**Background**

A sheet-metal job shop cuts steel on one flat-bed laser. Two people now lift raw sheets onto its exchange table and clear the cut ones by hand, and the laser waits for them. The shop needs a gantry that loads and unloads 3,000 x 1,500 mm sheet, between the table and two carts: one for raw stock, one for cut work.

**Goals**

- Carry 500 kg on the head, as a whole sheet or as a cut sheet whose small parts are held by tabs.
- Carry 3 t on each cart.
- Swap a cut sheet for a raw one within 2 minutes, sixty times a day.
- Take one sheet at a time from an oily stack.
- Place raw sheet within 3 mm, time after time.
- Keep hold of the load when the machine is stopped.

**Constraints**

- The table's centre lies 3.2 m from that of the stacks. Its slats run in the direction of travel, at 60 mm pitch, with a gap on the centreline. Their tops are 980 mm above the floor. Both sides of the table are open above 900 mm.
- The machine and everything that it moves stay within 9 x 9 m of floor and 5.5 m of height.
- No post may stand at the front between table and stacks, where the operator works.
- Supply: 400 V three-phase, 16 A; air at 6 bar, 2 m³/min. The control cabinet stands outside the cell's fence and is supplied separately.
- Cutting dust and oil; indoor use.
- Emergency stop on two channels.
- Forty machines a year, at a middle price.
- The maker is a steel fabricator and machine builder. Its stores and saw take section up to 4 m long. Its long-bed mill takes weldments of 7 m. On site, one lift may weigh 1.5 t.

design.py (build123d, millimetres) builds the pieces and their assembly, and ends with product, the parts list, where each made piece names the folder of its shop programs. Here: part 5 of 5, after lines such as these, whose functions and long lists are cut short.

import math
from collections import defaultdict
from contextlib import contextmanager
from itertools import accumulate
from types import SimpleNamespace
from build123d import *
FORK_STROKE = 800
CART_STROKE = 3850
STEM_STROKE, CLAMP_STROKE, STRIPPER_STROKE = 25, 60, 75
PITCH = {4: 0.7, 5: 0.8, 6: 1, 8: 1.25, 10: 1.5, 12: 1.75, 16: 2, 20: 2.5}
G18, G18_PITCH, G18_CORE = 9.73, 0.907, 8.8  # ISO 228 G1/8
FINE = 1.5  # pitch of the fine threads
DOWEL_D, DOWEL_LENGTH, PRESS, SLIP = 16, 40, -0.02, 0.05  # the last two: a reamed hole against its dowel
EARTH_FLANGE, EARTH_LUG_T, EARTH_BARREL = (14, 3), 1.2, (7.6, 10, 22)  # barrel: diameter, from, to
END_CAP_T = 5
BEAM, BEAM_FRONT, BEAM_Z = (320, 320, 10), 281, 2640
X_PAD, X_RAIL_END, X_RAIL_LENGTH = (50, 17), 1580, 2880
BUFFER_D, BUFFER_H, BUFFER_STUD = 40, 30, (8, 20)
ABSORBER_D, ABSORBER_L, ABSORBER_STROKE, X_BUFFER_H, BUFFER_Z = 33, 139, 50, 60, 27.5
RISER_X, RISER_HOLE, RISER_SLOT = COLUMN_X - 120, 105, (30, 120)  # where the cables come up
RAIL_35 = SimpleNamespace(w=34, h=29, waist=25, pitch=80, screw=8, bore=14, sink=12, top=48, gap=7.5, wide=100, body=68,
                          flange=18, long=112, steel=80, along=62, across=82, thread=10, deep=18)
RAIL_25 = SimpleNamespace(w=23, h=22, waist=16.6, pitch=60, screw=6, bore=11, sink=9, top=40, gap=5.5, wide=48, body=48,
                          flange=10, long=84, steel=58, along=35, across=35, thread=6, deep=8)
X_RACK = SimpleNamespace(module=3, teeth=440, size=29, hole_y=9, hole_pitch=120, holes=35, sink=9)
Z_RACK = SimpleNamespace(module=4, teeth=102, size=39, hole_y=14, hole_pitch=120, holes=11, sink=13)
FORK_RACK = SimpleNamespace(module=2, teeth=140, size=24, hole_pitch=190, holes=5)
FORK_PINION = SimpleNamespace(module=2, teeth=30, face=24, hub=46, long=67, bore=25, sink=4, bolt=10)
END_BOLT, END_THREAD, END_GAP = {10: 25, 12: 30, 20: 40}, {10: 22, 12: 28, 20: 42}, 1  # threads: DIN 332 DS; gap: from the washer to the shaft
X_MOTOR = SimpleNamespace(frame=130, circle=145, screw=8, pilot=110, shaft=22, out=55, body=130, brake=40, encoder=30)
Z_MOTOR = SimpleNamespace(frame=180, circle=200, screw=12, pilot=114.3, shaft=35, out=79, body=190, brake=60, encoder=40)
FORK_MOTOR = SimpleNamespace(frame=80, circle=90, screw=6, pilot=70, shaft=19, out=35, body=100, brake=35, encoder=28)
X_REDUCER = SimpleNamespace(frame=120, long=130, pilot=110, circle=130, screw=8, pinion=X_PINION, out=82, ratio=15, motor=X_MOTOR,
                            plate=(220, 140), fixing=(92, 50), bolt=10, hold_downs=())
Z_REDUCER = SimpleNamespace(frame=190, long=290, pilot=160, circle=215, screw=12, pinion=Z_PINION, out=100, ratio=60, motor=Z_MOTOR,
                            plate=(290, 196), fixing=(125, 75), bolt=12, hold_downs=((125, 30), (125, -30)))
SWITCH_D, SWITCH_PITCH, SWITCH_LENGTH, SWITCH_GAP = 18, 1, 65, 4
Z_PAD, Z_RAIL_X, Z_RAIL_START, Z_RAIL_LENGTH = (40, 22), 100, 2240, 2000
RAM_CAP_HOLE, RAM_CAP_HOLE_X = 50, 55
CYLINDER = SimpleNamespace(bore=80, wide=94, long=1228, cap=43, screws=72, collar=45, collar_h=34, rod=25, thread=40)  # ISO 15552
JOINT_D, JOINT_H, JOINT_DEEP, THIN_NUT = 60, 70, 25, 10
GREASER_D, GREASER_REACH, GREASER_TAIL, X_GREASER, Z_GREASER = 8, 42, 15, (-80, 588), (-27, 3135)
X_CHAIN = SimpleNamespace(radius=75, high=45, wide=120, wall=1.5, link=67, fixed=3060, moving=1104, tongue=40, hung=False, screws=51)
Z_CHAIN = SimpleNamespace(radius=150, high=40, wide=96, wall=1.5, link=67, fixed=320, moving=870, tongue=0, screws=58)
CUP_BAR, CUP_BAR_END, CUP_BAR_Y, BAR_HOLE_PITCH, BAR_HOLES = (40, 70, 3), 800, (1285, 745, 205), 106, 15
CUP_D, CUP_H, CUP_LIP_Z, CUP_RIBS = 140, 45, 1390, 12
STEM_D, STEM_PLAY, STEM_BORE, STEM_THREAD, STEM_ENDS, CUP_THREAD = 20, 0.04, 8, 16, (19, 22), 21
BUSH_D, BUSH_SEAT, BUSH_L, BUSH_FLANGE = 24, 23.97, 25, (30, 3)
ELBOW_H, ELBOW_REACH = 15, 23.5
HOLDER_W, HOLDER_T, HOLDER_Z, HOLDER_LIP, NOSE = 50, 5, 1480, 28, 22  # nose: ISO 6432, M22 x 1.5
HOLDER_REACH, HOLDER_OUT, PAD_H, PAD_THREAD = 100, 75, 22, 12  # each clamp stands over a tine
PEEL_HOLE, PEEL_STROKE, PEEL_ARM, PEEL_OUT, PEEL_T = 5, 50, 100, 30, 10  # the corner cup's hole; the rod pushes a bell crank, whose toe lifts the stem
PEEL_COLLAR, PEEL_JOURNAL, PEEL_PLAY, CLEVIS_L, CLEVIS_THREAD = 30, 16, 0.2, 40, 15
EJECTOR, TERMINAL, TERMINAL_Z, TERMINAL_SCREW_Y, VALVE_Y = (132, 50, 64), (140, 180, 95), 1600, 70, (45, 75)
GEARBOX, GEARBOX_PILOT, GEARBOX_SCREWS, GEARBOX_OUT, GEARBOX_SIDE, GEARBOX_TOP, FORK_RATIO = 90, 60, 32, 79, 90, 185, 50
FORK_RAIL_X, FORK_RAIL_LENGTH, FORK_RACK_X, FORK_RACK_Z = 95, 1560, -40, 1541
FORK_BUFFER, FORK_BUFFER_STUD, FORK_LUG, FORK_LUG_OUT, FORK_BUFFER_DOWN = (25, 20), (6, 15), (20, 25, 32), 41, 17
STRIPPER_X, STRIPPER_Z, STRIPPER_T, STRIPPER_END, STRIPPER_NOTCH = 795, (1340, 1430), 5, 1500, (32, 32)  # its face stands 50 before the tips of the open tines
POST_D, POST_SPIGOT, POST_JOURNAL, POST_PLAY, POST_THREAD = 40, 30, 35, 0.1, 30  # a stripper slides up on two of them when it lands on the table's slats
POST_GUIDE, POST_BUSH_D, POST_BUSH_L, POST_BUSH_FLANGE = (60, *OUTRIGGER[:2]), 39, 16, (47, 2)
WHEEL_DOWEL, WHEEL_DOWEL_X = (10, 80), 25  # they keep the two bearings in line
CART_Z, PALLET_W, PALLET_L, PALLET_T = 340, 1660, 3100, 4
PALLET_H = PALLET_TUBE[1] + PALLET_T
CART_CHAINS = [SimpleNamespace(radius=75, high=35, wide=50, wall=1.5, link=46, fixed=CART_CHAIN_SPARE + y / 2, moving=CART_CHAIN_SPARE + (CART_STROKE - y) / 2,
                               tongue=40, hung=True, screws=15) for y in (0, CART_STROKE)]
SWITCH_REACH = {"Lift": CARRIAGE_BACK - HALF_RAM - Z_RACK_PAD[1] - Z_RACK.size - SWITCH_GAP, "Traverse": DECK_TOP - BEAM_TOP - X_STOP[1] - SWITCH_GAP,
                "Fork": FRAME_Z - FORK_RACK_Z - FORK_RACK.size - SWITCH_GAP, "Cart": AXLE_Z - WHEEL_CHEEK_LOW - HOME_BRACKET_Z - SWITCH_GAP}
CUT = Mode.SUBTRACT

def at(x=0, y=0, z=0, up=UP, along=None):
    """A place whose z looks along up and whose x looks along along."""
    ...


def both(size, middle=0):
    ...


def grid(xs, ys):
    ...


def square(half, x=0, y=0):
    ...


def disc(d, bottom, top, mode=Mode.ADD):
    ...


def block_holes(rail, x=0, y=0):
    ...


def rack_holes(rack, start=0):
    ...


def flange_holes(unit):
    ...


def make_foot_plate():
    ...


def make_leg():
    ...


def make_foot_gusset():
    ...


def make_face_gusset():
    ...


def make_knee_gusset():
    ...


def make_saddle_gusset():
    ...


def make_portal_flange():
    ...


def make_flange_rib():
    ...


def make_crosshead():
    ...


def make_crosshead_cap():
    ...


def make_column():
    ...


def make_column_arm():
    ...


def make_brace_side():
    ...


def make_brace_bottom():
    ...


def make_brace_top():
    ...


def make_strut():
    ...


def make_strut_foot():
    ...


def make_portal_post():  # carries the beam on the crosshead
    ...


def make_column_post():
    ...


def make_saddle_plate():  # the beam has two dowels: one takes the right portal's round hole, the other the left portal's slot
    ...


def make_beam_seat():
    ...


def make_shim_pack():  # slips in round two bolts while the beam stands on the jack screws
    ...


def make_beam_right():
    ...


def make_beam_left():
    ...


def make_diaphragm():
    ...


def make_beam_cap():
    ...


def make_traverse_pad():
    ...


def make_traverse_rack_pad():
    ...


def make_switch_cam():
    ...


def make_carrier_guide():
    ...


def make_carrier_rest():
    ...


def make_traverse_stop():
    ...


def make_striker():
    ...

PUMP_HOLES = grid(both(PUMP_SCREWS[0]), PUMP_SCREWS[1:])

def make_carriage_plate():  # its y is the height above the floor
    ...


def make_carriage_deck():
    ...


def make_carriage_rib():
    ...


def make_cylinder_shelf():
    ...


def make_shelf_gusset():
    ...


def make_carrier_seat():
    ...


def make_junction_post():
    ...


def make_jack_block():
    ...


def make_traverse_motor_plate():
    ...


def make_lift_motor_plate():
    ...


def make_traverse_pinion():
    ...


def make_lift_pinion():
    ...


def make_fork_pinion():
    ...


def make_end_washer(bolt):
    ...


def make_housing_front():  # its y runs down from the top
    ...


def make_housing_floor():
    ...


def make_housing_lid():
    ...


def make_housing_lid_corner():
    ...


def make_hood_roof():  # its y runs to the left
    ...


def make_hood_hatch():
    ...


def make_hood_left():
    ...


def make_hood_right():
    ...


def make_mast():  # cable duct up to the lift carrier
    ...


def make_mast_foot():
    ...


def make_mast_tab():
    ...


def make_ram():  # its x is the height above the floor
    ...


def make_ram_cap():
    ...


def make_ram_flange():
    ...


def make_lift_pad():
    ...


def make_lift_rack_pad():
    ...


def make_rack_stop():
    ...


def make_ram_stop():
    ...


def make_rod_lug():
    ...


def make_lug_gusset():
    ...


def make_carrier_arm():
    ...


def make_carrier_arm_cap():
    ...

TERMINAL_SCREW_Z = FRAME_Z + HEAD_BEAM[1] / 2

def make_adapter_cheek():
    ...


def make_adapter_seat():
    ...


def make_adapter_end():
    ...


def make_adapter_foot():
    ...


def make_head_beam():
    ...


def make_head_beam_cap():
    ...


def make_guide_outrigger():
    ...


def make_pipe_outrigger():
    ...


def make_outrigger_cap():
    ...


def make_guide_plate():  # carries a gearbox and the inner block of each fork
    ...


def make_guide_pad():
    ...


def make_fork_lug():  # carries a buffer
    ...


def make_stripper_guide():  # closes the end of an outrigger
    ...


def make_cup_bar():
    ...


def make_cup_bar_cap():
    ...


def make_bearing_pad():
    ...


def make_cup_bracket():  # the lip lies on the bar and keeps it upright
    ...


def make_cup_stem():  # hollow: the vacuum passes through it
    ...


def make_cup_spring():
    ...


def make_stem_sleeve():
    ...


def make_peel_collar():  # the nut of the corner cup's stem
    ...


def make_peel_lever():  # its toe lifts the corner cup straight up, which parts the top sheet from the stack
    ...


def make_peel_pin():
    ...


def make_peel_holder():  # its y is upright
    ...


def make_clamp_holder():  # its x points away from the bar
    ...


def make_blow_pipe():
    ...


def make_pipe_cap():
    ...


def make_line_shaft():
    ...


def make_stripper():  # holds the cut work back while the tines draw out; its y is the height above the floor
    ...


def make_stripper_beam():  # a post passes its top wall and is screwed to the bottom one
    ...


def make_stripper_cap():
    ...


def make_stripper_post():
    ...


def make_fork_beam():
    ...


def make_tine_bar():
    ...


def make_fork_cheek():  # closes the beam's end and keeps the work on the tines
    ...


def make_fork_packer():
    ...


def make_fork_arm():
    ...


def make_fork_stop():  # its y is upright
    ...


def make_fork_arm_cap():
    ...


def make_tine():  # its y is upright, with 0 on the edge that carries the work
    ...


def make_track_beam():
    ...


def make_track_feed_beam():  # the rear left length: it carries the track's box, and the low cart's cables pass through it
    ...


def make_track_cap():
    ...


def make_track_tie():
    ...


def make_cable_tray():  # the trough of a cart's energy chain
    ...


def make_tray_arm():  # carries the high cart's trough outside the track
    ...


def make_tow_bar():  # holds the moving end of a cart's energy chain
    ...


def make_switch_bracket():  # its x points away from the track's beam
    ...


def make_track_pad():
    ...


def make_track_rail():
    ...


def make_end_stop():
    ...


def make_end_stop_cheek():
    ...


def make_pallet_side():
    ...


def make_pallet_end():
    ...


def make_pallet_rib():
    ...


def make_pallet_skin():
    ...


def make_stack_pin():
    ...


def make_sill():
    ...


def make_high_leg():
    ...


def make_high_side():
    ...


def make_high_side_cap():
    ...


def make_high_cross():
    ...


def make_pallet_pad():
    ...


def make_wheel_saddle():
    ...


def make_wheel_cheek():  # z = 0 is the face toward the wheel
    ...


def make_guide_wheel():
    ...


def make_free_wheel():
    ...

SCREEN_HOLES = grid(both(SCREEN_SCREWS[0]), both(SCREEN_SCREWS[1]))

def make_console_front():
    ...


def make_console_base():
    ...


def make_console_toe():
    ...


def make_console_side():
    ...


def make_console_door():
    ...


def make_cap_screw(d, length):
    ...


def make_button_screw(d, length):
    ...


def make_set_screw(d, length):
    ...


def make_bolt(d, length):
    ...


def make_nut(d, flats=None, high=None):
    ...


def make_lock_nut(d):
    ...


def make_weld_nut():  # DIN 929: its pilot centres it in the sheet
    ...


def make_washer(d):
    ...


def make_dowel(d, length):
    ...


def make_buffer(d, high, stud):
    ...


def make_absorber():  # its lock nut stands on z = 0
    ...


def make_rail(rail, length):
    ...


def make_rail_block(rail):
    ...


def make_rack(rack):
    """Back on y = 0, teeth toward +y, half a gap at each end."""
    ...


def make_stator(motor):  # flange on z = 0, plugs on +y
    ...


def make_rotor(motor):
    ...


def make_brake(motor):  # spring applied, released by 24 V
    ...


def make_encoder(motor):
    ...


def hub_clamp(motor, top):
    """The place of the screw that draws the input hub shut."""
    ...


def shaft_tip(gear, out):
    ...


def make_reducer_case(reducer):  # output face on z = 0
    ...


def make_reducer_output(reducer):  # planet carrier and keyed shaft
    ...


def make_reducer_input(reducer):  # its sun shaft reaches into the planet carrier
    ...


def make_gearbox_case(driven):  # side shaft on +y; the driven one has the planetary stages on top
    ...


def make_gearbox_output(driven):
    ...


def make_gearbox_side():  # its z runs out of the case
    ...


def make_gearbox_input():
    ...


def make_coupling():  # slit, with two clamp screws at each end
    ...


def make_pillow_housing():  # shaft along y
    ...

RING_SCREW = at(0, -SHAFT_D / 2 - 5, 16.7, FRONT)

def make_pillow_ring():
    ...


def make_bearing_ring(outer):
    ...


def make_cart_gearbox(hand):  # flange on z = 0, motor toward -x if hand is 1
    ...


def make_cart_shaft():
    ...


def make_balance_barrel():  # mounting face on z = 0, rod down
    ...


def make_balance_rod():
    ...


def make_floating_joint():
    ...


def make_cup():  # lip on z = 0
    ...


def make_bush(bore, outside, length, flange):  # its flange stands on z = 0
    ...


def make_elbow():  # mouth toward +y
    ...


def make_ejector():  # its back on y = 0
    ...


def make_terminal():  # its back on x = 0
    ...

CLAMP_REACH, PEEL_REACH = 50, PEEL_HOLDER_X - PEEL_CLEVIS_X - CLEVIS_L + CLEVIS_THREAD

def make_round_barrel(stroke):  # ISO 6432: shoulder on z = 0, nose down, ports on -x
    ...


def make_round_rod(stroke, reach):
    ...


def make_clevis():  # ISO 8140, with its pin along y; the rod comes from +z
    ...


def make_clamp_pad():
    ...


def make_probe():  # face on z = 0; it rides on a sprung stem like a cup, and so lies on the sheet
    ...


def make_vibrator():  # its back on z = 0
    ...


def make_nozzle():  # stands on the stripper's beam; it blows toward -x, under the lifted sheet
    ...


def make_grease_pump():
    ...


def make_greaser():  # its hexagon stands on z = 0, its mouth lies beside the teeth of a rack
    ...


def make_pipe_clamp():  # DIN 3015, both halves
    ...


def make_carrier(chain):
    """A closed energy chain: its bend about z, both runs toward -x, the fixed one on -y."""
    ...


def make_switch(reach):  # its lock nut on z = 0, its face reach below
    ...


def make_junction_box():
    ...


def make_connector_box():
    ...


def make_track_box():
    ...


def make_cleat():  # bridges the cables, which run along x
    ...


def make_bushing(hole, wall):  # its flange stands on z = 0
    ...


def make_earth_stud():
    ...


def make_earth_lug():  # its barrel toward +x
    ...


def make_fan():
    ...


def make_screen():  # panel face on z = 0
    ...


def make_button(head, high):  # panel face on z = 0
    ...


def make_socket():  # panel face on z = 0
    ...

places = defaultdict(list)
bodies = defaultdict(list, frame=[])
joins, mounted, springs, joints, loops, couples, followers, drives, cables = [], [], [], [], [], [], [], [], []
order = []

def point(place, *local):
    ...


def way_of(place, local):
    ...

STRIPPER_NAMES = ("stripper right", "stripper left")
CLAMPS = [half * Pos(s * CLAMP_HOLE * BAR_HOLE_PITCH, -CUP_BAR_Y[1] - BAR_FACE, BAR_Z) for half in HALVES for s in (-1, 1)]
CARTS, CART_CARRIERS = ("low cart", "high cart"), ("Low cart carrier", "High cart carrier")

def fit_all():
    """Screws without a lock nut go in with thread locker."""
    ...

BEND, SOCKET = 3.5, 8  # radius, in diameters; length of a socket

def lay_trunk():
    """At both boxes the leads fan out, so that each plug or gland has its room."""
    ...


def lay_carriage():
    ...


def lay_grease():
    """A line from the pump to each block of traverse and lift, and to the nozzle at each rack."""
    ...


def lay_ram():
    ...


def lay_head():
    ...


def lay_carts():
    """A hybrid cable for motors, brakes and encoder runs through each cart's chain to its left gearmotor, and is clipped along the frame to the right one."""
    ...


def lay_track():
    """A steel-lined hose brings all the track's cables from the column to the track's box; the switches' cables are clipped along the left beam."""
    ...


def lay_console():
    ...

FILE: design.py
def with_sockets(name, unit, gland=6):
    """A bought unit with a socket or gland wherever a cable ends on it, gland wider than the cable."""
    box, ends = unit.bounding_box(), set()
    for place, cable in grid(places[name], cables):
        for (_, spot, way), out in ((cable["through"][0], 1), (cable["through"][-1], -1)):
            local = point(place.inverse(), *spot)
            if all(low - 0.1 < v < high + 0.1 for low, v, high in zip(box.min, local, box.max)):
                ends.add((cable["d"], *[round(v, 1) for v in local], *way_of(place.inverse(), Vector(way) * out)))
    with BuildPart() as fitted:
        add(unit)
        for extra, foot, mode in ((gland, -1, Mode.ADD), (0.8, 0, CUT)):
            for d, x, y, z, *way in sorted(ends):
                with Locations(at(x, y, z, Vector(way))):
                    disc(d + extra, foot, SOCKET, mode)
    return fitted.part


def lay_cables():
    lay_trunk()
    lay_carriage()
    lay_grease()
    lay_ram()
    lay_head()
    lay_carts()
    lay_track()
    lay_console()


# ---------------------------------------------------------------- pieces

WHITE, BLUE, PALE, BLACK, GREY = "#dcdce0 paint", "#414c9e paint", "#b6b6b3 paint", "#1b1b1d paint", "#8f908e paint"
S355, SHEET, C45 = "structural steel S355", "steel DC01", "steel C45"


def made(material, finish, names):
    return {name: {"folder": name.lower().replace(" ", "_"), "material": material, "finish": finish} for name in names.split(", ")}


def bought(name, material, finish, grams, threads=(), **more):
    return {"bought": name, "material": material, "finish": finish, "grams": grams, **({"threads": list(threads)} if threads else {}), **more}


def thread(d, start, end, pitch=None, male=False):
    return {"male": male, "d": d, "pitch": pitch or PITCH[d], "from": list(start), "to": list(end)}


def tapped(d, points, z0, z1):
    return [thread(d, (x, y, z0), (x, y, z1)) for x, y in points]


def guide(axis, rail, length, name, per_metre, grams):
    return {f"{axis} rail": bought(name, "bearing steel", "blackened steel", round(per_metre * length)),
            f"{axis} block": bought(name, "bearing steel", "ground steel", grams, tapped(rail.thread, block_holes(rail), rail.top, rail.top - rail.deep))}


def servo(axis, name, kilograms):
    shares = {"stator": 0.6, "rotor": 0.22, "encoder": 0.04, "brake": 0.14}
    return {f"{axis} {part}": bought(name, "steel", "bright steel" if part == "rotor" else "black paint", round(1000 * kilograms * share)) for part, share in shares.items()}


def hub_thread(motor, top):
    screw = hub_clamp(motor, top)
    return [thread(6, point(screw, 0, 0, -4.75), point(screw, 0, 0, -18))]


def end_thread(gear, out):
    tip = shaft_tip(gear, out)
    return tapped(gear.bolt, [(0, 0)], tip, tip + END_THREAD[gear.bolt])


def planetary(axis, reducer, name, kilograms):
    screws_in = tapped(reducer.screw, flange_holes(reducer), 0, 2 * reducer.screw) + tapped(reducer.motor.screw, flange_holes(reducer.motor), reducer.long, reducer.long - 2 * reducer.motor.screw)
    return {f"{axis} reducer": bought(name, "steel", "#9aa0a6 paint", round(670 * kilograms), screws_in),
            f"{axis} reducer output": bought(name, "steel", "bright steel", round(290 * kilograms), end_thread(reducer.pinion, reducer.out)),
            f"{axis} reducer input": bought(name, "steel", "bright steel", round(40 * kilograms), hub_thread(reducer.motor, reducer.long))}


def standard_fasteners():
    kinds = {"Screw": "ISO4762", "Bolt": "ISO4017", "Button screw": "ISO7380", "Set screw": "ISO4026", "Nut": "ISO4032", "Washer": "ISO7089"}
    return {name: {"bought": f"{kinds[kind]} {size}"} for name in places for kind, _, size in [name.rpartition(" ")] if kind in kinds}

def all_pieces():
    front = "bevel planetary gearbox 90, 50:1, with 1:1 side shaft, 120 N m"
    rear = "bevel gearbox 90, 1:1, 120 N m, of the opposite hand"  # so that both pinions turn the same way
    balance = "ISO 15552 air cylinder 80 x 1100 with extended rod, 2720 N pull at 6 bar"
    clamp = "ISO 6432 round air cylinder 25 x 60, 148 N at 3 bar"
    peel = "ISO 6432 round air cylinder 25 x 50 with extended rod, 295 N at 6 bar"
    cart = "helical-worm gearbox motor 400 V 0.18 kW, 55:1, with ear flange, brake and encoder"
    pillow, bearing = "pillow block UCP205, shaft 25", "ball bearing 6007-2RS 35 x 62 x 14"
    feet = tapped(8, square(GEARBOX_SCREWS), 0, 14)
    return {
        **made(S355, WHITE, "Foot plate, Leg, Foot gusset, Portal flange, Knee gusset, Face gusset, Crosshead, Crosshead cap, Flange rib, Portal post, Saddle plate, Saddle gusset, "
               "Column, Column arm, Brace side, Brace bottom, Brace top, Strut, Strut foot, Column post, Beam left, Beam right, Diaphragm, Beam cap, Beam seat, "
               "Traverse rack pad, Traverse stop, Switch cam, Carrier guide, Carrier rest, Fork beam, Tine bar, Stripper, Stripper beam, Stripper cap"),
        **made(S355, BLUE, "Carriage plate, Carriage deck, Carriage rib, Striker, Carrier seat, Junction post, Cylinder shelf, Shelf gusset, Ram, Ram flange, Ram cap, Lift pad, "
               "Lift rack pad, Rack stop, Jack block, Fork stop, Rod lug, Lug gusset, Carrier arm, Carrier arm cap, Ram stop, Head beam, Head beam cap, Guide plate, Guide outrigger, Pipe outrigger, "
               "Outrigger cap, Guide pad, Cup bar, Cup bar cap, Bearing pad, Fork cheek, Fork packer, Fork arm, Fork arm cap, Fork lug, Stripper guide"),
        **made(S355, BLACK, "Traverse pad, Adapter seat, Adapter cheek, Adapter foot, Mast, Mast foot, Mast tab, Blow pipe, Pipe cap"),
        **made(S355, PALE, "Track beam, Track feed beam, Track tie, Cable tray, Tray arm, Tow bar, Track cap, Track pad, End stop, End stop cheek, Pallet side, Pallet rib, Pallet end, Wheel saddle, Wheel cheek, "
               "Sill, High leg, High side, High side cap, High cross, Pallet pad"),
        "Sill cap": {"folder": "outrigger_cap", "material": S355, "finish": PALE},
        **made(S355, "dark grey paint", "Track rail"),
        **made(S355, "blackened steel", "Tine, Traverse motor plate, Lift motor plate"),
        **made("mild steel S235", BLACK, "Adapter end"),
        **made("mild steel S235", PALE, "Pallet skin, Switch bracket"),
        **made("mild steel S235", "zinc steel", "Clamp holder, Peel holder, Peel lever, Shim pack"),
        **made(S355, "blackened steel", "End washer M10, End washer M12, End washer M20"),
        **made(SHEET, BLUE, "Housing front, Housing floor, Housing lid, Housing lid corner, Hood roof, Hood hatch, Hood left, Hood right"),
        **made(SHEET, GREY, "Console front, Console side, Console door"),
        **made(SHEET, PALE, "Console base"),
        **made(SHEET, "dark grey paint", "Console toe"),
        **made("alloy steel 42CrMo4", "blackened steel", "Traverse pinion, Lift pinion, Fork pinion"),
        **made(C45, "blackened steel", "Guide wheel, Free wheel"),
        **made(C45, "bright steel", "Line shaft"),
        **made(C45, "zinc steel", "Stack pin, Stripper post, Peel pin, Peel collar"),
        **made("stainless steel 304", "bright steel", "Cup stem, Cup spring, Stem sleeve"),
        **made("aluminium 6061-T6", "anodised aluminium", "Cup bracket"),
        **standard_fasteners(),
        "Dowel": {"bought": f"ISO2338 {DOWEL_D}x{DOWEL_LENGTH}"},
        "Wheel dowel": {"bought": "ISO2338 {}x{}".format(*WHEEL_DOWEL)},
        "Thin nut M20": {"bought": "ISO4035 M20x1.5"},
        "Thin nut M10": {"bought": "ISO4035 M10x1.25"},
        "Lock nut M10": {"bought": "ISO7040 M10"},
        "Weld nut M5": bought("hexagon weld nut DIN 929 M5", "steel", "bright steel", 2, [thread(5, (0, 0, -0.7), (0, 0, 4))]),
        "Earth stud": bought("earthing weld stud M6 x 10 with flange", "steel", "bright steel", 6, [thread(6, (0, 0, EARTH_FLANGE[1]), (0, 0, EARTH_FLANGE[1] + 10), male=True)]),
        "Earth lug": bought("ring terminal M6 for 6 mm2", "copper", "nickel", 4),
        "Beam bushing": bought("snap bushing for a 105 hole", "PA6", "black plastic", 14),
        "Ram bushing": bought("snap bushing for a 50 hole", "PA6", "black plastic", 6),
        "Lock nut M16": {"bought": "ISO10511 M16x1.5"},
        "Nose nut": bought("cylinder nose nut M22 x 1.5", "steel", "zinc steel", 40, [thread(NOSE, (0, 0, 0), (0, 0, 10), FINE)]),
        "Button nut": bought("ring nut M22 x 1.5 of a panel button", "PA6", "black plastic", 3, [thread(22, (0, 0, 0), (0, 0, 6), FINE)]),
        "Socket nut": bought("lock nut M32 x 1.5", "brass", "nickel", 20, [thread(32, (0, 0, 0), (0, 0, 6), FINE)]),
        "Buffer": bought("polyurethane stop buffer 40 x 30, stud M8", "polyurethane on steel", "black rubber", 70, [thread(8, (0, 0, 0), (0, 0, -20), male=True)]),
        "Traverse buffer": bought("hydraulic shock absorber M33 x 1.5, stroke 50, 330 J a stroke, with lock nut", "steel", "blackened steel", 540,
                                  [thread(ABSORBER_D, (0, 0, 0), (0, 0, X_BUFFER_H - ABSORBER_STROKE - ABSORBER_L), FINE, True)]),
        "Fork buffer": bought("polyurethane stop buffer 25 x 20, stud M6", "polyurethane on steel", "black rubber", 22, [thread(6, (0, 0, 0), (0, 0, -FORK_BUFFER_STUD[1]), male=True)]),
        **guide("Traverse", RAIL_35, X_RAIL_LENGTH, "profile rail and carriage 35, flanged, 2880 long, 49.5 kN", 6.3, 1560),
        **guide("Lift", RAIL_35, Z_RAIL_LENGTH, "profile rail and carriage 35, flanged, 2000 long, 49.5 kN", 6.3, 1560),
        **guide("Fork", RAIL_25, FORK_RAIL_LENGTH, "profile rail and carriage 25, standard, 1560 long, 26.5 kN", 3.2, 510),
        "Traverse rack": bought("rack module 3, 29 x 29, hardened 50 HRC, set of five matched lengths of 829", C45, "blackened steel", 24000),
        "Lift rack": bought("rack module 4, 39 x 39 x 1282, hardened 50 HRC", C45, "blackened steel", 13400),
        "Fork rack": bought("rack module 2, 24 x 24 x 880, hardened 50 HRC, tapped from the back", C45, "blackened steel", 3600,
                            [thread(8, (x, 0, FORK_RACK.size / 2), (x, 16, FORK_RACK.size / 2)) for x in rack_holes(FORK_RACK)]),
        **servo("Traverse", "AC servo motor 400 V 1.5 kW, 7.2 N m, 2000 rpm, flange 130, absolute encoder, 24 V brake 12 N m", 9),
        **servo("Lift", "AC servo motor 400 V 3 kW, 14.3 N m, 2000 rpm, flange 180, absolute encoder, 24 V brake 35 N m", 22),
        **servo("Fork", "AC servo motor 400 V 0.75 kW, 2.4 N m, 3000 rpm, flange 80, absolute encoder, 24 V brake", 3.6),
        **planetary("Traverse", X_REDUCER, "planetary reducer 120, 15:1, 260 N m", 9),
        **planetary("Lift", Z_REDUCER, "planetary reducer 190, 60:1, 1100 N m, 19 kN radial", 42),  # 30 kN radial at its peak, 80 from the flange
        "Front gearbox": bought(front, "steel", "black paint", 4200, feet + tapped(6, flange_holes(FORK_MOTOR), GEARBOX_TOP, GEARBOX_TOP - 12)),
        "Front gearbox output": bought(front, "steel", "bright steel", 1100, end_thread(FORK_PINION, GEARBOX_OUT)),
        "Front gearbox side shaft": bought(front, "steel", "bright steel", 300),
        "Front gearbox input": bought(front, "steel", "bright steel", 400, hub_thread(FORK_MOTOR, GEARBOX_TOP)),
        "Rear gearbox": bought(rear, "steel", "black paint", 2600, feet),
        "Rear gearbox output": bought(rear, "steel", "bright steel", 900, end_thread(FORK_PINION, GEARBOX_OUT)),
        "Rear gearbox side shaft": bought(rear, "steel", "bright steel", 300),
        "Shaft coupling": bought("rigid clamp coupling 25 x 45 x 75, 390 N m", "steel", "blackened steel", 620),
        "Pillow block": bought(pillow, "cast iron", "black paint", 715),
        "Pillow block ring": bought(pillow, "bearing steel 100Cr6", "bright steel", 86, [thread(4, point(RING_SCREW, 0, 0, -0.7), point(RING_SCREW, 0, 0, -5))]),
        "Bearing outer ring": bought(bearing, "bearing steel 100Cr6", "bright steel", 105),
        "Bearing inner ring": bought(bearing, "bearing steel 100Cr6", "bright steel", 50),
        **{piece: bought(cart, "aluminium", "#9aa0a6 paint", 8500) for piece in ("Cart gearmotor", "Cart gearmotor left")},
        "Cart gearmotor shaft": bought(cart, "steel", "bright steel", 1500),
        "Balance barrel": bought(balance, "aluminium", "black paint", 7800, tapped(10, square(CYLINDER.screws / 2), 0, 16)),
        "Balance rod": bought(balance, "chromed steel C45", "blackened steel", 8600, [thread(20, (0, 0, 0), (0, 0, CYLINDER.thread), FINE, True)]),
        "Floating joint": bought("floating joint M20 x 1.5", "steel", "blackened steel", 1100,
                                 [thread(20, (0, 0, 0), (0, 0, -45), FINE, True), thread(20, (0, 0, JOINT_H), (0, 0, JOINT_H - JOINT_DEEP - 2), FINE)]),
        "Cup": bought("vacuum suction cup 140 mm, oil resistant, on a ribbed swivel plate, M16 x 1.5, 920 N at 60 kPa", "aluminium with a nitrile lip", "black rubber", 480,
                      [thread(STEM_THREAD, (0, 0, CUP_H), (0, 0, CUP_H - CUP_THREAD), FINE)]),
        "Stem bush": bought("sintered bronze flanged bush 20 x 24 x 25", "sintered bronze", "bronze", 28),
        "Post bush": bought("flanged plain bush 35 x 39 x 16, runs dry", "acetal (POM)", "black plastic", 8),
        "Grease pump": bought("electric grease pump 24 V 1 A, 0.4 l, with timer, level switch and ten metered outlets", "aluminium", "grey paint", 3200, tapped(8, PUMP_HOLES, 0, 12)),
        "Grease nozzle": bought("grease nozzle M8 for a 4 mm line", "brass", "nickel", 20, [thread(GREASER_D, (0, 0, 0), (0, 0, -GREASER_REACH), male=True)]),
        "Elbow": bought("swivel L connector G1/8 for 8 mm tube, 10 bar", "brass", "black plastic", 18, [thread(G18, (0, 0, 0), (0, 0, -6), G18_PITCH, True)]),
        "Ejector": bought("vacuum ejector block 24 V with IO-Link, three stations, each with suction valve, check valve, blow-off valve on the cup's side of it, filter and pressure sensor",
                          "aluminium", "black plastic", 950,
                          [thread(10, (x, 0, 0), (x, 15, 0)) for x in both(BAR_HOLE_PITCH / 2)]),
        "Valve terminal": bought("fieldbus valve terminal 24 V, 4 solenoid valves 5/2, the clamps' two behind a regulator set to 3 bar, 2 side valves, 4 IO-Link ports, 8 inputs, air distributor", "aluminium", "anodised aluminium", 2500,
                                 [thread(8, (0, y, TERMINAL_SCREW_Z - TERMINAL_Z), (14, y, TERMINAL_SCREW_Z - TERMINAL_Z)) for y in both(TERMINAL_SCREW_Y)]),
        "Clamp barrel": bought(clamp, "stainless steel", "black paint", 260, [thread(NOSE, (0, 0, 0), (0, 0, -22), FINE, True)]),
        "Clamp rod": bought(clamp, "stainless steel", "bright steel", 90, [thread(10, (0, 0, -CLAMP_REACH), (0, 0, 22 - CLAMP_REACH), 1.25, True)]),
        "Peel barrel": bought(peel, "stainless steel", "anodised aluminium", 180, [thread(NOSE, (0, 0, 0), (0, 0, -22), FINE, True)]),
        "Peel rod": bought(peel, "stainless steel", "bright steel", 160, [thread(10, (0, 0, -PEEL_REACH), (0, 0, 22 - PEEL_REACH), 1.25, True)]),
        "Clevis": bought("rod fork ISO 8140 M10 x 1.25, with its pin", "steel", "zinc steel", 90, [thread(10, (0, 0, CLEVIS_L), (0, 0, CLEVIS_L - CLEVIS_THREAD - 2), 1.25)]),
        "Clamp pad": bought("clamp pad 32 mm, M10 x 1.25", "steel with a nitrile face", "black rubber", 60, [thread(10, (0, 0, PAD_H), (0, 0, PAD_H - PAD_THREAD - 2), 1.25)]),
        "Sheet probe": bought("contact double-sheet sensor 24 V, 42 mm, M16 x 1.5", "stainless steel", "bright steel", 350, [thread(STEM_THREAD, (0, 0, CUP_H), (0, 0, CUP_H - CUP_THREAD), FINE)]),
        "Vibrator": bought("pneumatic turbine vibrator, 6 bar", "aluminium", "anodised aluminium", 520, tapped(10, grid(both(BAR_HOLE_PITCH / 2), [0]), 0, 15)),
        "Blow nozzle": bought("angled air nozzle on a flange", "aluminium", "anodised aluminium", 80),
        "Pipe clamp": bought("pipe clamp DIN 3015, 27 mm", "PA6", "black plastic", 45),
        "Traverse carrier": bought("energy chain 45 x 120, closed, R75, with end brackets", "PA6", "black plastic", 2700, flexible=True),
        "Lift carrier": bought("energy chain 40 x 96, closed, R150, with end brackets", "PA6", "black plastic", 850, flexible=True),
        **{piece: bought("energy chain 35 x 50, closed, R75, with end brackets and strain relief", "PA6", "black plastic", 1300, flexible=True) for piece in CART_CARRIERS},
        **{f"{axis} switch": bought("inductive proximity switch M18 x 1, flush, 8 mm, 24 V, with lock nut", "brass", "nickel", 70, [thread(SWITCH_D, (0, 0, 0), (0, 0, -reach), SWITCH_PITCH, True)])
           for axis, reach in SWITCH_REACH.items()},
        "Junction box": bought("junction box with terminals, fieldbus inputs and the precision regulator of the balance cylinders", "steel", "grey paint", 3800),
        "Connector box": bought("connector box with keyed industrial sockets 400 V 16 A, G3/4 air inlet, lockable shut-off valve, filter and regulator", "steel", "grey paint", 6500),
        "Track box": bought("terminal box 400 V with glands", "steel", "grey paint", 1900),
        "Cable cleat": bought("comb cleat for ten cables", "PA6", "black plastic", 90),
        "Fan": bought("fan 180 x 25, 24 V 7 W", "PBT", "black plastic", 280),
        "Touch screen": bought("touch panel 15 inch, 24 V 20 W", "ABS", "#22b5a0 plastic", 2800, tapped(4, SCREEN_HOLES, 0, 8)),
        **{piece: bought(name, "PA6", colour, 70, [thread(22, (0, 0, 0), (0, 0, -20), FINE, True)]) for piece, name, colour in (
            ("Stop button", "emergency stop 22 mm, twist release, 2 NC, 24 V", "#c0281e plastic"),
            ("Start button", "push button 22 mm, 1 NO, 24 V", "green plastic"), ("Reset button", "push button 22 mm, 1 NO, 24 V, blue", "blue plastic"))},
        "Console socket": bought("keyed panel socket M32, 17 poles, 24 V", "brass", "nickel", 120, [thread(32, (0, 0, 0), (0, 0, -22), FINE, True)]),
    }


corners = {}


def placed(name, piece):
    box = piece.bounding_box(optimal=False)
    for k, place in enumerate(places[name]):
        corners[f"{name}-{k + 1}"] = [(place * Pos(x, y, z)).position for x in (box.min.X, box.max.X) for y in (box.min.Y, box.max.Y) for z in (box.min.Z, box.max.Z)]
    return [place * piece for place in places[name]]


def with_travel(steps):
    """What goes in travels its own length and a little more, unless its step says otherwise."""
    for step in steps:
        if "group" in step:
            corners["@" + step["group"]] = [p for inner in with_travel(step["steps"]) for name in inner.get("put", ()) for p in corners[name]]
        elif "from" in step:
            reach = [[p.dot(Vector(step["from"]).normalized()) for p in corners[name]] for name in step["put"]]
            step.setdefault("travel", round(max(max(r) - min(r) for r in reach)) + 20)
    return steps


if __name__ == "__main__":
    fit_all()
    lay_cables()
    assembly = Compound(children=[
        *placed("Foot plate", make_foot_plate()),  # Foot plate
        *placed("Leg", make_leg()),  # Leg
        *placed("Foot gusset", make_foot_gusset()),  # Foot gusset
        *placed("Portal flange", make_portal_flange()),  # Portal flange
        *placed("Knee gusset", make_knee_gusset()),  # Knee gusset
        *placed("Face gusset", make_face_gusset()),  # Face gusset
        *placed("Crosshead", make_crosshead()),  # Crosshead
        *placed("Crosshead cap", make_crosshead_cap()),  # Crosshead cap
        *placed("Flange rib", make_flange_rib()),  # Flange rib
        *placed("Portal post", make_portal_post()),  # Portal post
        *placed("Saddle plate", make_saddle_plate()),  # Saddle plate
        *placed("Saddle gusset", make_saddle_gusset()),  # Saddle gusset
        *placed("Dowel", make_dowel(DOWEL_D, DOWEL_LENGTH)),  # Dowel
        *placed("Bolt M20x55", make_bolt(20, 55)),  # Bolt M20x55
        *placed("Nut M20", make_nut(20)),  # Nut M20
        *placed("Column", make_column()),  # Column
        *placed("Column arm", make_column_arm()),  # Column arm
        *placed("Brace side", make_brace_side()),  # Brace side
        *placed("Brace bottom", make_brace_bottom()),  # Brace bottom
        *placed("Brace top", make_brace_top()),  # Brace top
        *placed("Strut", make_strut()),  # Strut
        *placed("Strut foot", make_strut_foot()),  # Strut foot
        *placed("Column post", make_column_post()),  # Column post
        *placed("Earth stud", make_earth_stud()),  # Earth stud
        *placed("Track beam", make_track_beam()),  # Track beam
        *placed("Track feed beam", make_track_feed_beam()),  # Track feed beam
        *placed("Track tie", make_track_tie()),  # Track tie
        *placed("Track cap", make_track_cap()),  # Track cap
        *placed("Track pad", make_track_pad()),  # Track pad
        *placed("Track rail", make_track_rail()),  # Track rail
        *placed("End stop", make_end_stop()),  # End stop
        *placed("End stop cheek", make_end_stop_cheek()),  # End stop cheek
        *placed("Cable tray", make_cable_tray()),  # Cable tray
        *placed("Tray arm", make_tray_arm()),  # Tray arm
        *placed("Track box", with_sockets("Track box", make_track_box(), 12)),  # Track box
        *placed("Low cart carrier", make_carrier(CART_CHAINS[0])),  # Low cart carrier
        *placed("High cart carrier", make_carrier(CART_CHAINS[1])),  # High cart carrier
        *placed("Switch bracket", make_switch_bracket()),  # Switch bracket
        *placed("Cart switch", make_switch(SWITCH_REACH['Cart'])),  # Cart switch
        *placed("Earth lug", make_earth_lug()),  # Earth lug
        *placed("Nut M6", make_nut(6)),  # Nut M6
        *placed("Buffer", make_buffer(BUFFER_D, BUFFER_H, BUFFER_STUD)),  # Buffer
        *placed("Pallet side", make_pallet_side()),  # Pallet side
        *placed("Pallet rib", make_pallet_rib()),  # Pallet rib
        *placed("Pallet end", make_pallet_end()),  # Pallet end
        *placed("Pallet skin", make_pallet_skin()),  # Pallet skin
        *placed("Wheel saddle", make_wheel_saddle()),  # Wheel saddle
        *placed("Tow bar", make_tow_bar()),  # Tow bar
        *placed("Stack pin", make_stack_pin()),  # Stack pin
        *placed("Screw M12x25", make_cap_screw(12, 25)),  # Screw M12x25
        *placed("Guide wheel", make_guide_wheel()),  # Guide wheel
        *placed("Wheel cheek", make_wheel_cheek()),  # Wheel cheek
        *placed("Bearing outer ring", make_bearing_ring(True)),  # Bearing outer ring
        *placed("Bearing inner ring", make_bearing_ring(False)),  # Bearing inner ring
        *placed("Wheel dowel", make_dowel(*WHEEL_DOWEL)),  # Wheel dowel
        *placed("Bolt M12x80", make_bolt(12, 80)),  # Bolt M12x80
        *placed("Cart gearmotor", with_sockets("Cart gearmotor", make_cart_gearbox(1), 12)),  # Cart gearmotor
        *placed("Cart gearmotor left", with_sockets("Cart gearmotor left", make_cart_gearbox(-1), 12)),  # Cart gearmotor left
        *placed("Cart gearmotor shaft", make_cart_shaft()),  # Cart gearmotor shaft
        *placed("Screw M8x20", make_cap_screw(8, 20)),  # Screw M8x20
        *placed("Free wheel", make_free_wheel()),  # Free wheel
        *placed("Sill", make_sill()),  # Sill
        *placed("Sill cap", make_outrigger_cap()),  # Sill cap
        *placed("High leg", make_high_leg()),  # High leg
        *placed("High side", make_high_side()),  # High side
        *placed("High side cap", make_high_side_cap()),  # High side cap
        *placed("High cross", make_high_cross()),  # High cross
        *placed("Pallet pad", make_pallet_pad()),  # Pallet pad
        *placed("Beam left", make_beam_left()),  # Beam left
        *placed("Diaphragm", make_diaphragm()),  # Diaphragm
        *placed("Beam cap", make_beam_cap()),  # Beam cap
        *placed("Beam right", make_beam_right()),  # Beam right
        *placed("Traverse pad", make_traverse_pad()),  # Traverse pad
        *placed("Traverse rack pad", make_traverse_rack_pad()),  # Traverse rack pad
        *placed("Traverse stop", make_traverse_stop()),  # Traverse stop
        *placed("Switch cam", make_switch_cam()),  # Switch cam
        *placed("Carrier guide", make_carrier_guide()),  # Carrier guide
        *placed("Carrier rest", make_carrier_rest()),  # Carrier rest
        *placed("Beam seat", make_beam_seat()),  # Beam seat
        *placed("Bolt M16x50", make_bolt(16, 50)),  # Bolt M16x50
        *placed("Nut M16", make_nut(16)),  # Nut M16
        *placed("Shim pack", make_shim_pack()),  # Shim pack
        *placed("Washer M20", make_washer(20)),  # Washer M20
        *placed("Bolt M20x50", make_bolt(20, 50)),  # Bolt M20x50
        *placed("Bolt M20x40", make_bolt(20, 40)),  # Bolt M20x40
        *placed("Traverse rail", make_rail(RAIL_35, X_RAIL_LENGTH)),  # Traverse rail
        *placed("Screw M8x30", make_cap_screw(8, 30)),  # Screw M8x30
        *placed("Traverse rack", make_rack(X_RACK)),  # Traverse rack
        *placed("Beam bushing", make_bushing(RISER_HOLE, BEAM[2])),  # Beam bushing
        *placed("Traverse buffer", make_absorber()),  # Traverse buffer
        *placed("Traverse block", make_rail_block(RAIL_35)),  # Traverse block
        *placed("Carriage plate", make_carriage_plate()),  # Carriage plate
        *placed("Carriage deck", make_carriage_deck()),  # Carriage deck
        *placed("Carriage rib", make_carriage_rib()),  # Carriage rib
        *placed("Striker", make_striker()),  # Striker
        *placed("Jack block", make_jack_block()),  # Jack block
        *placed("Carrier seat", make_carrier_seat()),  # Carrier seat
        *placed("Junction post", make_junction_post()),  # Junction post
        *placed("Cylinder shelf", make_cylinder_shelf()),  # Cylinder shelf
        *placed("Shelf gusset", make_shelf_gusset()),  # Shelf gusset
        *placed("Ram", make_ram()),  # Ram
        *placed("Ram flange", make_ram_flange()),  # Ram flange
        *placed("Ram cap", make_ram_cap()),  # Ram cap
        *placed("Lift pad", make_lift_pad()),  # Lift pad
        *placed("Lift rack pad", make_lift_rack_pad()),  # Lift rack pad
        *placed("Rack stop", make_rack_stop()),  # Rack stop
        *placed("Rod lug", make_rod_lug()),  # Rod lug
        *placed("Lug gusset", make_lug_gusset()),  # Lug gusset
        *placed("Carrier arm", make_carrier_arm()),  # Carrier arm
        *placed("Carrier arm cap", make_carrier_arm_cap()),  # Carrier arm cap
        *placed("Ram bushing", make_bushing(RAM_CAP_HOLE, END_CAP_T)),  # Ram bushing
        *placed("Lift rail", make_rail(RAIL_35, Z_RAIL_LENGTH)),  # Lift rail
        *placed("Lift rack", make_rack(Z_RACK)),  # Lift rack
        *placed("Screw M8x35", make_cap_screw(8, 35)),  # Screw M8x35
        *placed("Lift block", make_rail_block(RAIL_35)),  # Lift block
        *placed("Ram stop", make_ram_stop()),  # Ram stop
        *placed("Screw M10x100", make_cap_screw(10, 100)),  # Screw M10x100
        *placed("Screw M10x40", make_cap_screw(10, 40)),  # Screw M10x40
        *placed("Lift switch", make_switch(SWITCH_REACH['Lift'])),  # Lift switch
        *placed("Grease pump", with_sockets("Grease pump", make_grease_pump())),  # Grease pump
        *placed("Grease nozzle", make_greaser()),  # Grease nozzle
        *placed("Traverse switch", make_switch(SWITCH_REACH['Traverse'])),  # Traverse switch
        *placed("Lift motor plate", make_lift_motor_plate()),  # Lift motor plate
        *placed("Lift reducer", make_reducer_case(Z_REDUCER)),  # Lift reducer
        *placed("Lift reducer output", make_reducer_output(Z_REDUCER)),  # Lift reducer output
        *placed("Lift reducer input", make_reducer_input(Z_REDUCER)),  # Lift reducer input
        *placed("Screw M10x25", make_cap_screw(10, 25)),  # Screw M10x25
        *placed("Lift pinion", make_lift_pinion()),  # Lift pinion
        *placed("End washer M20", make_end_washer(20)),  # End washer M20
        *placed("Nut M10", make_nut(10)),  # Nut M10
        *placed("Screw M12x40", make_cap_screw(12, 40)),  # Screw M12x40
        *placed("Lift stator", with_sockets("Lift stator", make_stator(Z_MOTOR))),  # Lift stator
        *placed("Lift rotor", make_rotor(Z_MOTOR)),  # Lift rotor
        *placed("Lift encoder", with_sockets("Lift encoder", make_encoder(Z_MOTOR))),  # Lift encoder
        *placed("Lift brake", with_sockets("Lift brake", make_brake(Z_MOTOR))),  # Lift brake
        *placed("Screw M12x30", make_cap_screw(12, 30)),  # Screw M12x30
        *placed("Screw M6x16", make_cap_screw(6, 16)),  # Screw M6x16
        *placed("Traverse motor plate", make_traverse_motor_plate()),  # Traverse motor plate
        *placed("Traverse reducer", make_reducer_case(X_REDUCER)),  # Traverse reducer
        *placed("Traverse reducer output", make_reducer_output(X_REDUCER)),  # Traverse reducer output
        *placed("Traverse reducer input", make_reducer_input(X_REDUCER)),  # Traverse reducer input
        *placed("Screw M8x25", make_cap_screw(8, 25)),  # Screw M8x25
        *placed("Traverse pinion", make_traverse_pinion()),  # Traverse pinion
        *placed("End washer M12", make_end_washer(12)),  # End washer M12
        *placed("Bolt M12x30", make_bolt(12, 30)),  # Bolt M12x30
        *placed("Screw M10x35", make_cap_screw(10, 35)),  # Screw M10x35
        *placed("Traverse stator", with_sockets("Traverse stator", make_stator(X_MOTOR))),  # Traverse stator
        *placed("Traverse rotor", make_rotor(X_MOTOR)),  # Traverse rotor
        *placed("Traverse encoder", with_sockets("Traverse encoder", make_encoder(X_MOTOR))),  # Traverse encoder
        *placed("Traverse brake", make_brake(X_MOTOR)),  # Traverse brake
        *placed("Floating joint", make_floating_joint()),  # Floating joint
        *placed("Thin nut M20", make_nut(20, high=THIN_NUT)),  # Thin nut M20
        *placed("Balance barrel", make_balance_barrel()),  # Balance barrel
        *placed("Balance rod", make_balance_rod()),  # Balance rod
        *placed("Head beam", make_head_beam()),  # Head beam
        *placed("Guide plate", make_guide_plate()),  # Guide plate
        *placed("Head beam cap", make_head_beam_cap()),  # Head beam cap
        *placed("Guide outrigger", make_guide_outrigger()),  # Guide outrigger
        *placed("Outrigger cap", make_outrigger_cap()),  # Outrigger cap
        *placed("Guide pad", make_guide_pad()),  # Guide pad
        *placed("Stripper guide", make_stripper_guide()),  # Stripper guide
        *placed("Fork lug", make_fork_lug()),  # Fork lug
        *placed("Fork buffer", make_buffer(*FORK_BUFFER, FORK_BUFFER_STUD)),  # Fork buffer
        *placed("Post bush", make_bush(POST_JOURNAL, POST_BUSH_D, POST_BUSH_L, POST_BUSH_FLANGE)),  # Post bush
        *placed("Pipe outrigger", make_pipe_outrigger()),  # Pipe outrigger
        *placed("Cup bar", make_cup_bar()),  # Cup bar
        *placed("Cup bar cap", make_cup_bar_cap()),  # Cup bar cap
        *placed("Bearing pad", make_bearing_pad()),  # Bearing pad
        *placed("Line shaft", make_line_shaft()),  # Line shaft
        *placed("Pillow block", make_pillow_housing()),  # Pillow block
        *placed("Pillow block ring", make_pillow_ring()),  # Pillow block ring
        *placed("Set screw M4x5", make_set_screw(4, 5)),  # Set screw M4x5
        *placed("Shaft coupling", make_coupling()),  # Shaft coupling
        *placed("Front gearbox", make_gearbox_case(True)),  # Front gearbox
        *placed("Front gearbox output", make_gearbox_output(True)),  # Front gearbox output
        *placed("Front gearbox side shaft", make_gearbox_side()),  # Front gearbox side shaft
        *placed("Front gearbox input", make_gearbox_input()),  # Front gearbox input
        *placed("Rear gearbox", make_gearbox_case(False)),  # Rear gearbox
        *placed("Rear gearbox output", make_gearbox_output(False)),  # Rear gearbox output
        *placed("Rear gearbox side shaft", make_gearbox_side()),  # Rear gearbox side shaft
        *placed("Washer M10", make_washer(10)),  # Washer M10
        *placed("Screw M10x30", make_cap_screw(10, 30)),  # Screw M10x30
        *placed("Fork stator", with_sockets("Fork stator", make_stator(FORK_MOTOR))),  # Fork stator
        *placed("Fork rotor", make_rotor(FORK_MOTOR)),  # Fork rotor
        *placed("Fork encoder", with_sockets("Fork encoder", make_encoder(FORK_MOTOR))),  # Fork encoder
        *placed("Fork brake", make_brake(FORK_MOTOR)),  # Fork brake
        *placed("Screw M6x20", make_cap_screw(6, 20)),  # Screw M6x20
        *placed("Fork switch", make_switch(SWITCH_REACH['Fork'])),  # Fork switch
        *placed("Fork block", make_rail_block(RAIL_25)),  # Fork block
        *placed("Fork beam", make_fork_beam()),  # Fork beam
        *placed("Tine bar", make_tine_bar()),  # Tine bar
        *placed("Fork cheek", make_fork_cheek()),  # Fork cheek
        *placed("Fork packer", make_fork_packer()),  # Fork packer
        *placed("Fork arm", make_fork_arm()),  # Fork arm
        *placed("Fork arm cap", make_fork_arm_cap()),  # Fork arm cap
        *placed("Fork rail", make_rail(RAIL_25, FORK_RAIL_LENGTH)),  # Fork rail
        *placed("Fork rack", make_rack(FORK_RACK)),  # Fork rack
        *placed("Fork stop", make_fork_stop()),  # Fork stop
        *placed("Tine", make_tine()),  # Tine
        *placed("Screw M8x45", make_cap_screw(8, 45)),  # Screw M8x45
        *placed("Fork pinion", make_fork_pinion()),  # Fork pinion
        *placed("End washer M10", make_end_washer(10)),  # End washer M10
        *placed("Bolt M10x25", make_bolt(10, 25)),  # Bolt M10x25
        *placed("Cup bracket", make_cup_bracket()),  # Cup bracket
        *placed("Stem bush", make_bush(STEM_D, BUSH_D, BUSH_L, BUSH_FLANGE)),  # Stem bush
        *placed("Cup stem", make_cup_stem()),  # Cup stem
        *placed("Lock nut M16", make_lock_nut(STEM_THREAD)),  # Lock nut M16
        *placed("Stem sleeve", make_stem_sleeve()),  # Stem sleeve
        *placed("Cup spring", make_cup_spring()),  # Cup spring
        *placed("Sheet probe", make_probe()),  # Sheet probe
        *placed("Screw M10x20", make_cap_screw(10, 20)),  # Screw M10x20
        *placed("Cup", make_cup()),  # Cup
        *placed("Elbow", make_elbow()),  # Elbow
        *placed("Peel collar", make_peel_collar()),  # Peel collar
        *placed("Screw M10x50", make_cap_screw(10, 50)),  # Screw M10x50
        *placed("Peel pin", make_peel_pin()),  # Peel pin
        *placed("Peel lever", make_peel_lever()),  # Peel lever
        *placed("Lock nut M10", make_lock_nut(10)),  # Lock nut M10
        *placed("Peel holder", make_peel_holder()),  # Peel holder
        *placed("Peel barrel", make_round_barrel(PEEL_STROKE)),  # Peel barrel
        *placed("Peel rod", make_round_rod(PEEL_STROKE, PEEL_REACH)),  # Peel rod
        *placed("Nose nut", make_nut(NOSE, 32, 10)),  # Nose nut
        *placed("Thin nut M10", make_nut(10, high=5)),  # Thin nut M10
        *placed("Clevis", make_clevis()),  # Clevis
        *placed("Ejector", with_sockets("Ejector", make_ejector())),  # Ejector
        *placed("Screw M10x16", make_cap_screw(10, 16)),  # Screw M10x16
        *placed("Adapter seat", make_adapter_seat()),  # Adapter seat
        *placed("Adapter cheek", make_adapter_cheek()),  # Adapter cheek
        *placed("Adapter foot", make_adapter_foot()),  # Adapter foot
        *placed("Adapter end", make_adapter_end()),  # Adapter end
        *placed("Screw M12x20", make_cap_screw(12, 20)),  # Screw M12x20
        *placed("Clamp holder", make_clamp_holder()),  # Clamp holder
        *placed("Clamp barrel", make_round_barrel(CLAMP_STROKE)),  # Clamp barrel
        *placed("Clamp rod", make_round_rod(CLAMP_STROKE, CLAMP_REACH)),  # Clamp rod
        *placed("Clamp pad", make_clamp_pad()),  # Clamp pad
        *placed("Vibrator", with_sockets("Vibrator", make_vibrator())),  # Vibrator
        *placed("Valve terminal", with_sockets("Valve terminal", make_terminal())),  # Valve terminal
        *placed("Screw M8x16", make_cap_screw(8, 16)),  # Screw M8x16
        *placed("Stripper", make_stripper()),  # Stripper
        *placed("Stripper beam", make_stripper_beam()),  # Stripper beam
        *placed("Stripper cap", make_stripper_cap()),  # Stripper cap
        *placed("Stripper post", make_stripper_post()),  # Stripper post
        *placed("Blow nozzle", make_nozzle()),  # Blow nozzle
        *placed("Screw M6x12", make_cap_screw(6, 12)),  # Screw M6x12
        *placed("Blow pipe", make_blow_pipe()),  # Blow pipe
        *placed("Pipe cap", make_pipe_cap()),  # Pipe cap
        *placed("Pipe clamp", make_pipe_clamp()),  # Pipe clamp
        *placed("Screw M6x60", make_cap_screw(6, 60)),  # Screw M6x60
        *placed("Screw M16x45", make_cap_screw(16, 45)),  # Screw M16x45
        *placed("Junction box", with_sockets("Junction box", make_junction_box(), 12)),  # Junction box
        *placed("Traverse carrier", make_carrier(X_CHAIN)),  # Traverse carrier
        *placed("Hood roof", make_hood_roof()),  # Hood roof
        *placed("Hood hatch", make_hood_hatch()),  # Hood hatch
        *placed("Hood left", make_hood_left()),  # Hood left
        *placed("Hood right", make_hood_right()),  # Hood right
        *placed("Fan", with_sockets("Fan", make_fan())),  # Fan
        *placed("Screw M4x35", make_cap_screw(4, 35)),  # Screw M4x35
        *placed("Nut M4", make_nut(4)),  # Nut M4
        *placed("Housing front", make_housing_front()),  # Housing front
        *placed("Housing floor", make_housing_floor()),  # Housing floor
        *placed("Housing lid", make_housing_lid()),  # Housing lid
        *placed("Housing lid corner", make_housing_lid_corner()),  # Housing lid corner

        *placed("Button screw M6x12", make_button_screw(6, 12)),  # Button screw M6x12
        *placed("Mast foot", make_mast_foot()),  # Mast foot
        *placed("Mast", make_mast()),  # Mast
        *placed("Mast tab", make_mast_tab()),  # Mast tab
        *placed("Lift carrier", make_carrier(Z_CHAIN)),  # Lift carrier
        *placed("Screw M6x10", make_cap_screw(6, 10)),  # Screw M6x10
        *placed("Connector box", with_sockets("Connector box", make_connector_box(), 14)),  # Connector box
        *placed("Cable cleat", make_cleat()),  # Cable cleat
        *placed("Screw M6x45", make_cap_screw(6, 45)),  # Screw M6x45
        *placed("Console base", make_console_base()),  # Console base
        *placed("Console side", make_console_side()),  # Console side
        *placed("Console front", make_console_front()),  # Console front
        *placed("Weld nut M5", make_weld_nut()),  # Weld nut M5
        *placed("Console toe", make_console_toe()),  # Console toe
        *placed("Touch screen", with_sockets("Touch screen", make_screen())),  # Touch screen
        *placed("Screw M4x8", make_cap_screw(4, 8)),  # Screw M4x8
        *placed("Stop button", make_button(40, 32)),  # Stop button
        *placed("Button nut", make_nut(22, 27, 6)),  # Button nut
        *placed("Start button", make_button(23, 16)),  # Start button
        *placed("Reset button", make_button(23, 16)),  # Reset button
        *placed("Console door", make_console_door()),  # Console door
        *placed("Console socket", make_socket()),  # Console socket
        *placed("Socket nut", make_nut(32, 38, 6)),  # Socket nut
        *placed("Button screw M5x10", make_button_screw(5, 10)),  # Button screw M5x10
    ])

    clamps = [f"clamp {k + 1}" for k in range(len(CLAMPS))]
    over_table, on_stack = -3200, -920
    landing = CART_Z + PALLET_H - STRIPPER_Z[0]  # where the strippers meet the low cart's pallet, beside the sheets
    product = {
        "name": "Sheet loading and unloading gantry",
        "yearly": 40,
        "pieces": all_pieces(),
        "bodies": dict(bodies),
        "joins": joins,
        "joints": joints,
        "loops": loops,
        "couples": couples,
        "followers": followers,
        "drives": drives,
        "springs": springs,
        "slings": [["Traverse carrier-1", "frame", "carriage"], ["Lift carrier-1", "carriage", "ram"],
                   *[[f"{piece}-1", "frame", cart] for piece, cart in zip(CART_CARRIERS, CARTS)]],
        # The cabinet (PLC, drives, safety relay) stands apart and plugs into the connector box and the console's socket.
        # 400 V 3~ 16 A, from the cabinet's isolator and 16 A breaker through two safety contactors; each drive has its own breaker:
        #   traverse servo 4.5 A, 13 A peak: 1.5 kW servo drive, cable 4 x 1 + 2 x 0.5 (d 10); its encoder: that drive, cable d 7
        #   lift servo 8.5 A, 21 A peak: 3 kW servo drive with braking resistor, cable 4 x 1.5 (d 10); its encoder: that drive, cable d 7
        #   fork servo 2.2 A, 7 A peak: 0.75 kW servo drive, cable 4 x 1 + 2 x 0.5 (d 10); its encoder: that drive, cable d 7
        #   each cart, two motors of 0.6 A: 0.55 kW inverter with overload trip, encoder input and brake relay, hybrid cable (d 10) through the
        #   armoured hose (d 34), the track's box and the cart's energy chain; each motor's thermal switch trips the inverter
        # 24 V 10 A, from the cabinet's power supply:
        #   traverse brake 0.8 A, fork brake 0.4 A: the brake output of their drives, on the pair in the motor cable; lift brake 1.2 A: likewise, cable d 6
        #   fieldbus with 24 V (d 10) to the junction box: two traverse and two lift switches (d 5), fan 0.3 A (d 4), grease pump 1 A (d 5), balance regulator
        #   on to the two valve terminals: the valves of clamps, peel cup, vibrator and blow pipes, 0.1 A each; two fork switches (d 5) and the
        #   double-sheet probe (d 6) on three of their 16 inputs; six ejector blocks (d 6), 0.3 A each, on six of their eight IO-Link ports.
        #   Each block drives its own suction and blow-off valves and reads its own pressure sensors, one of each for every cup
        #   the carts' four end switches (d 5): PLC inputs, through the track's box and the connector box
        #   console: touch panel 0.9 A, start and reset buttons to PLC inputs (d 4)
        # Earth: 6 mm2 (d 5) to studs on column, track and carriage; head and carts through the earth core of their motors' cables.
        # The stop button's two channels go to the safety relay, as do the gates and light curtain of the cell's fence, which is the only
        # guard of the moving head, forks and carts: the drives brake, torque is taken off, the contactors open and the brakes close;
        # the ejectors stay on. A pulse from the blow-off valves lets the sheet go.
        # Air: 6 bar, 1.5 m3/min, two tubes d 12 from the connector box to the carriage, and a hose d 16 on to the head.
        # Hoses and grease lines are listed among the cables
        "cables": cables,
        "order": with_travel(order),
        "tools": [{"on": "Adapter seat-1", "at": [0, 0, CUP_LIP_Z], "payload_kg": 500}],
        "carries": [{"on": ["Pallet skin-1"], "newtons": 30000}, {"on": ["Pallet skin-2"], "newtons": 30000}],
        "stands": False,
        "mounted": mounted,  # on the building's floor anchors, M20 and M12, which aren't drawn
        "show": [
            {"move": {"lift": landing}, "seconds": 0.7},
            {"move": {"lift": on_stack, **dict.fromkeys(STRIPPER_NAMES, landing - on_stack)}, "seconds": 0.2},
            {"move": {"peel": PEEL_STROKE}, "seconds": 0.2},
            {"move": {"lift": landing, **dict.fromkeys(STRIPPER_NAMES, 0)}, "seconds": 0.2},
            {"move": {"lift": 0, "peel": 0}, "seconds": 0.6},
            {"move": {"fork right": FORK_STROKE}, "seconds": 0.4},  # under the raw sheet, to catch it on its way
            {"move": {"traverse": over_table, "low cart": CART_STROKE, "high cart": CART_STROKE}, "seconds": 1.3},
            {"move": {"lift": -400}, "seconds": 0.5},
            {"move": {"fork right": 0}, "seconds": 0.4},  # a raw sheet 10 thick now lies on the slats; a thinner one must be lowered further before the cups let go
            {"move": {"fork right": FORK_STROKE}, "seconds": 0.4},  # under the cut work
            {"move": {"lift": 0, **dict.fromkeys(clamps, CLAMP_STROKE - 10)}, "seconds": 0.5},
            {"move": {"traverse": 0}, "seconds": 1.2},
            {"move": {"lift": -330}, "seconds": 0.4},
            {"move": {"fork right": 0}, "seconds": 0.7},  # the clamps stay down, and keep the work centred
            {"move": dict.fromkeys(clamps, 0), "seconds": 0.2},
        ],
        "spec": {"grams": 5400000, "volts": 400, "watts": 8000,
                 "flows": [{"of": "air", "bar": 0.6, "in": point(places["Cup"][0], 0, 0, 12), "out": point(places["Elbow"][0], 0, 6, ELBOW_H), "bore": 5}]},
    }
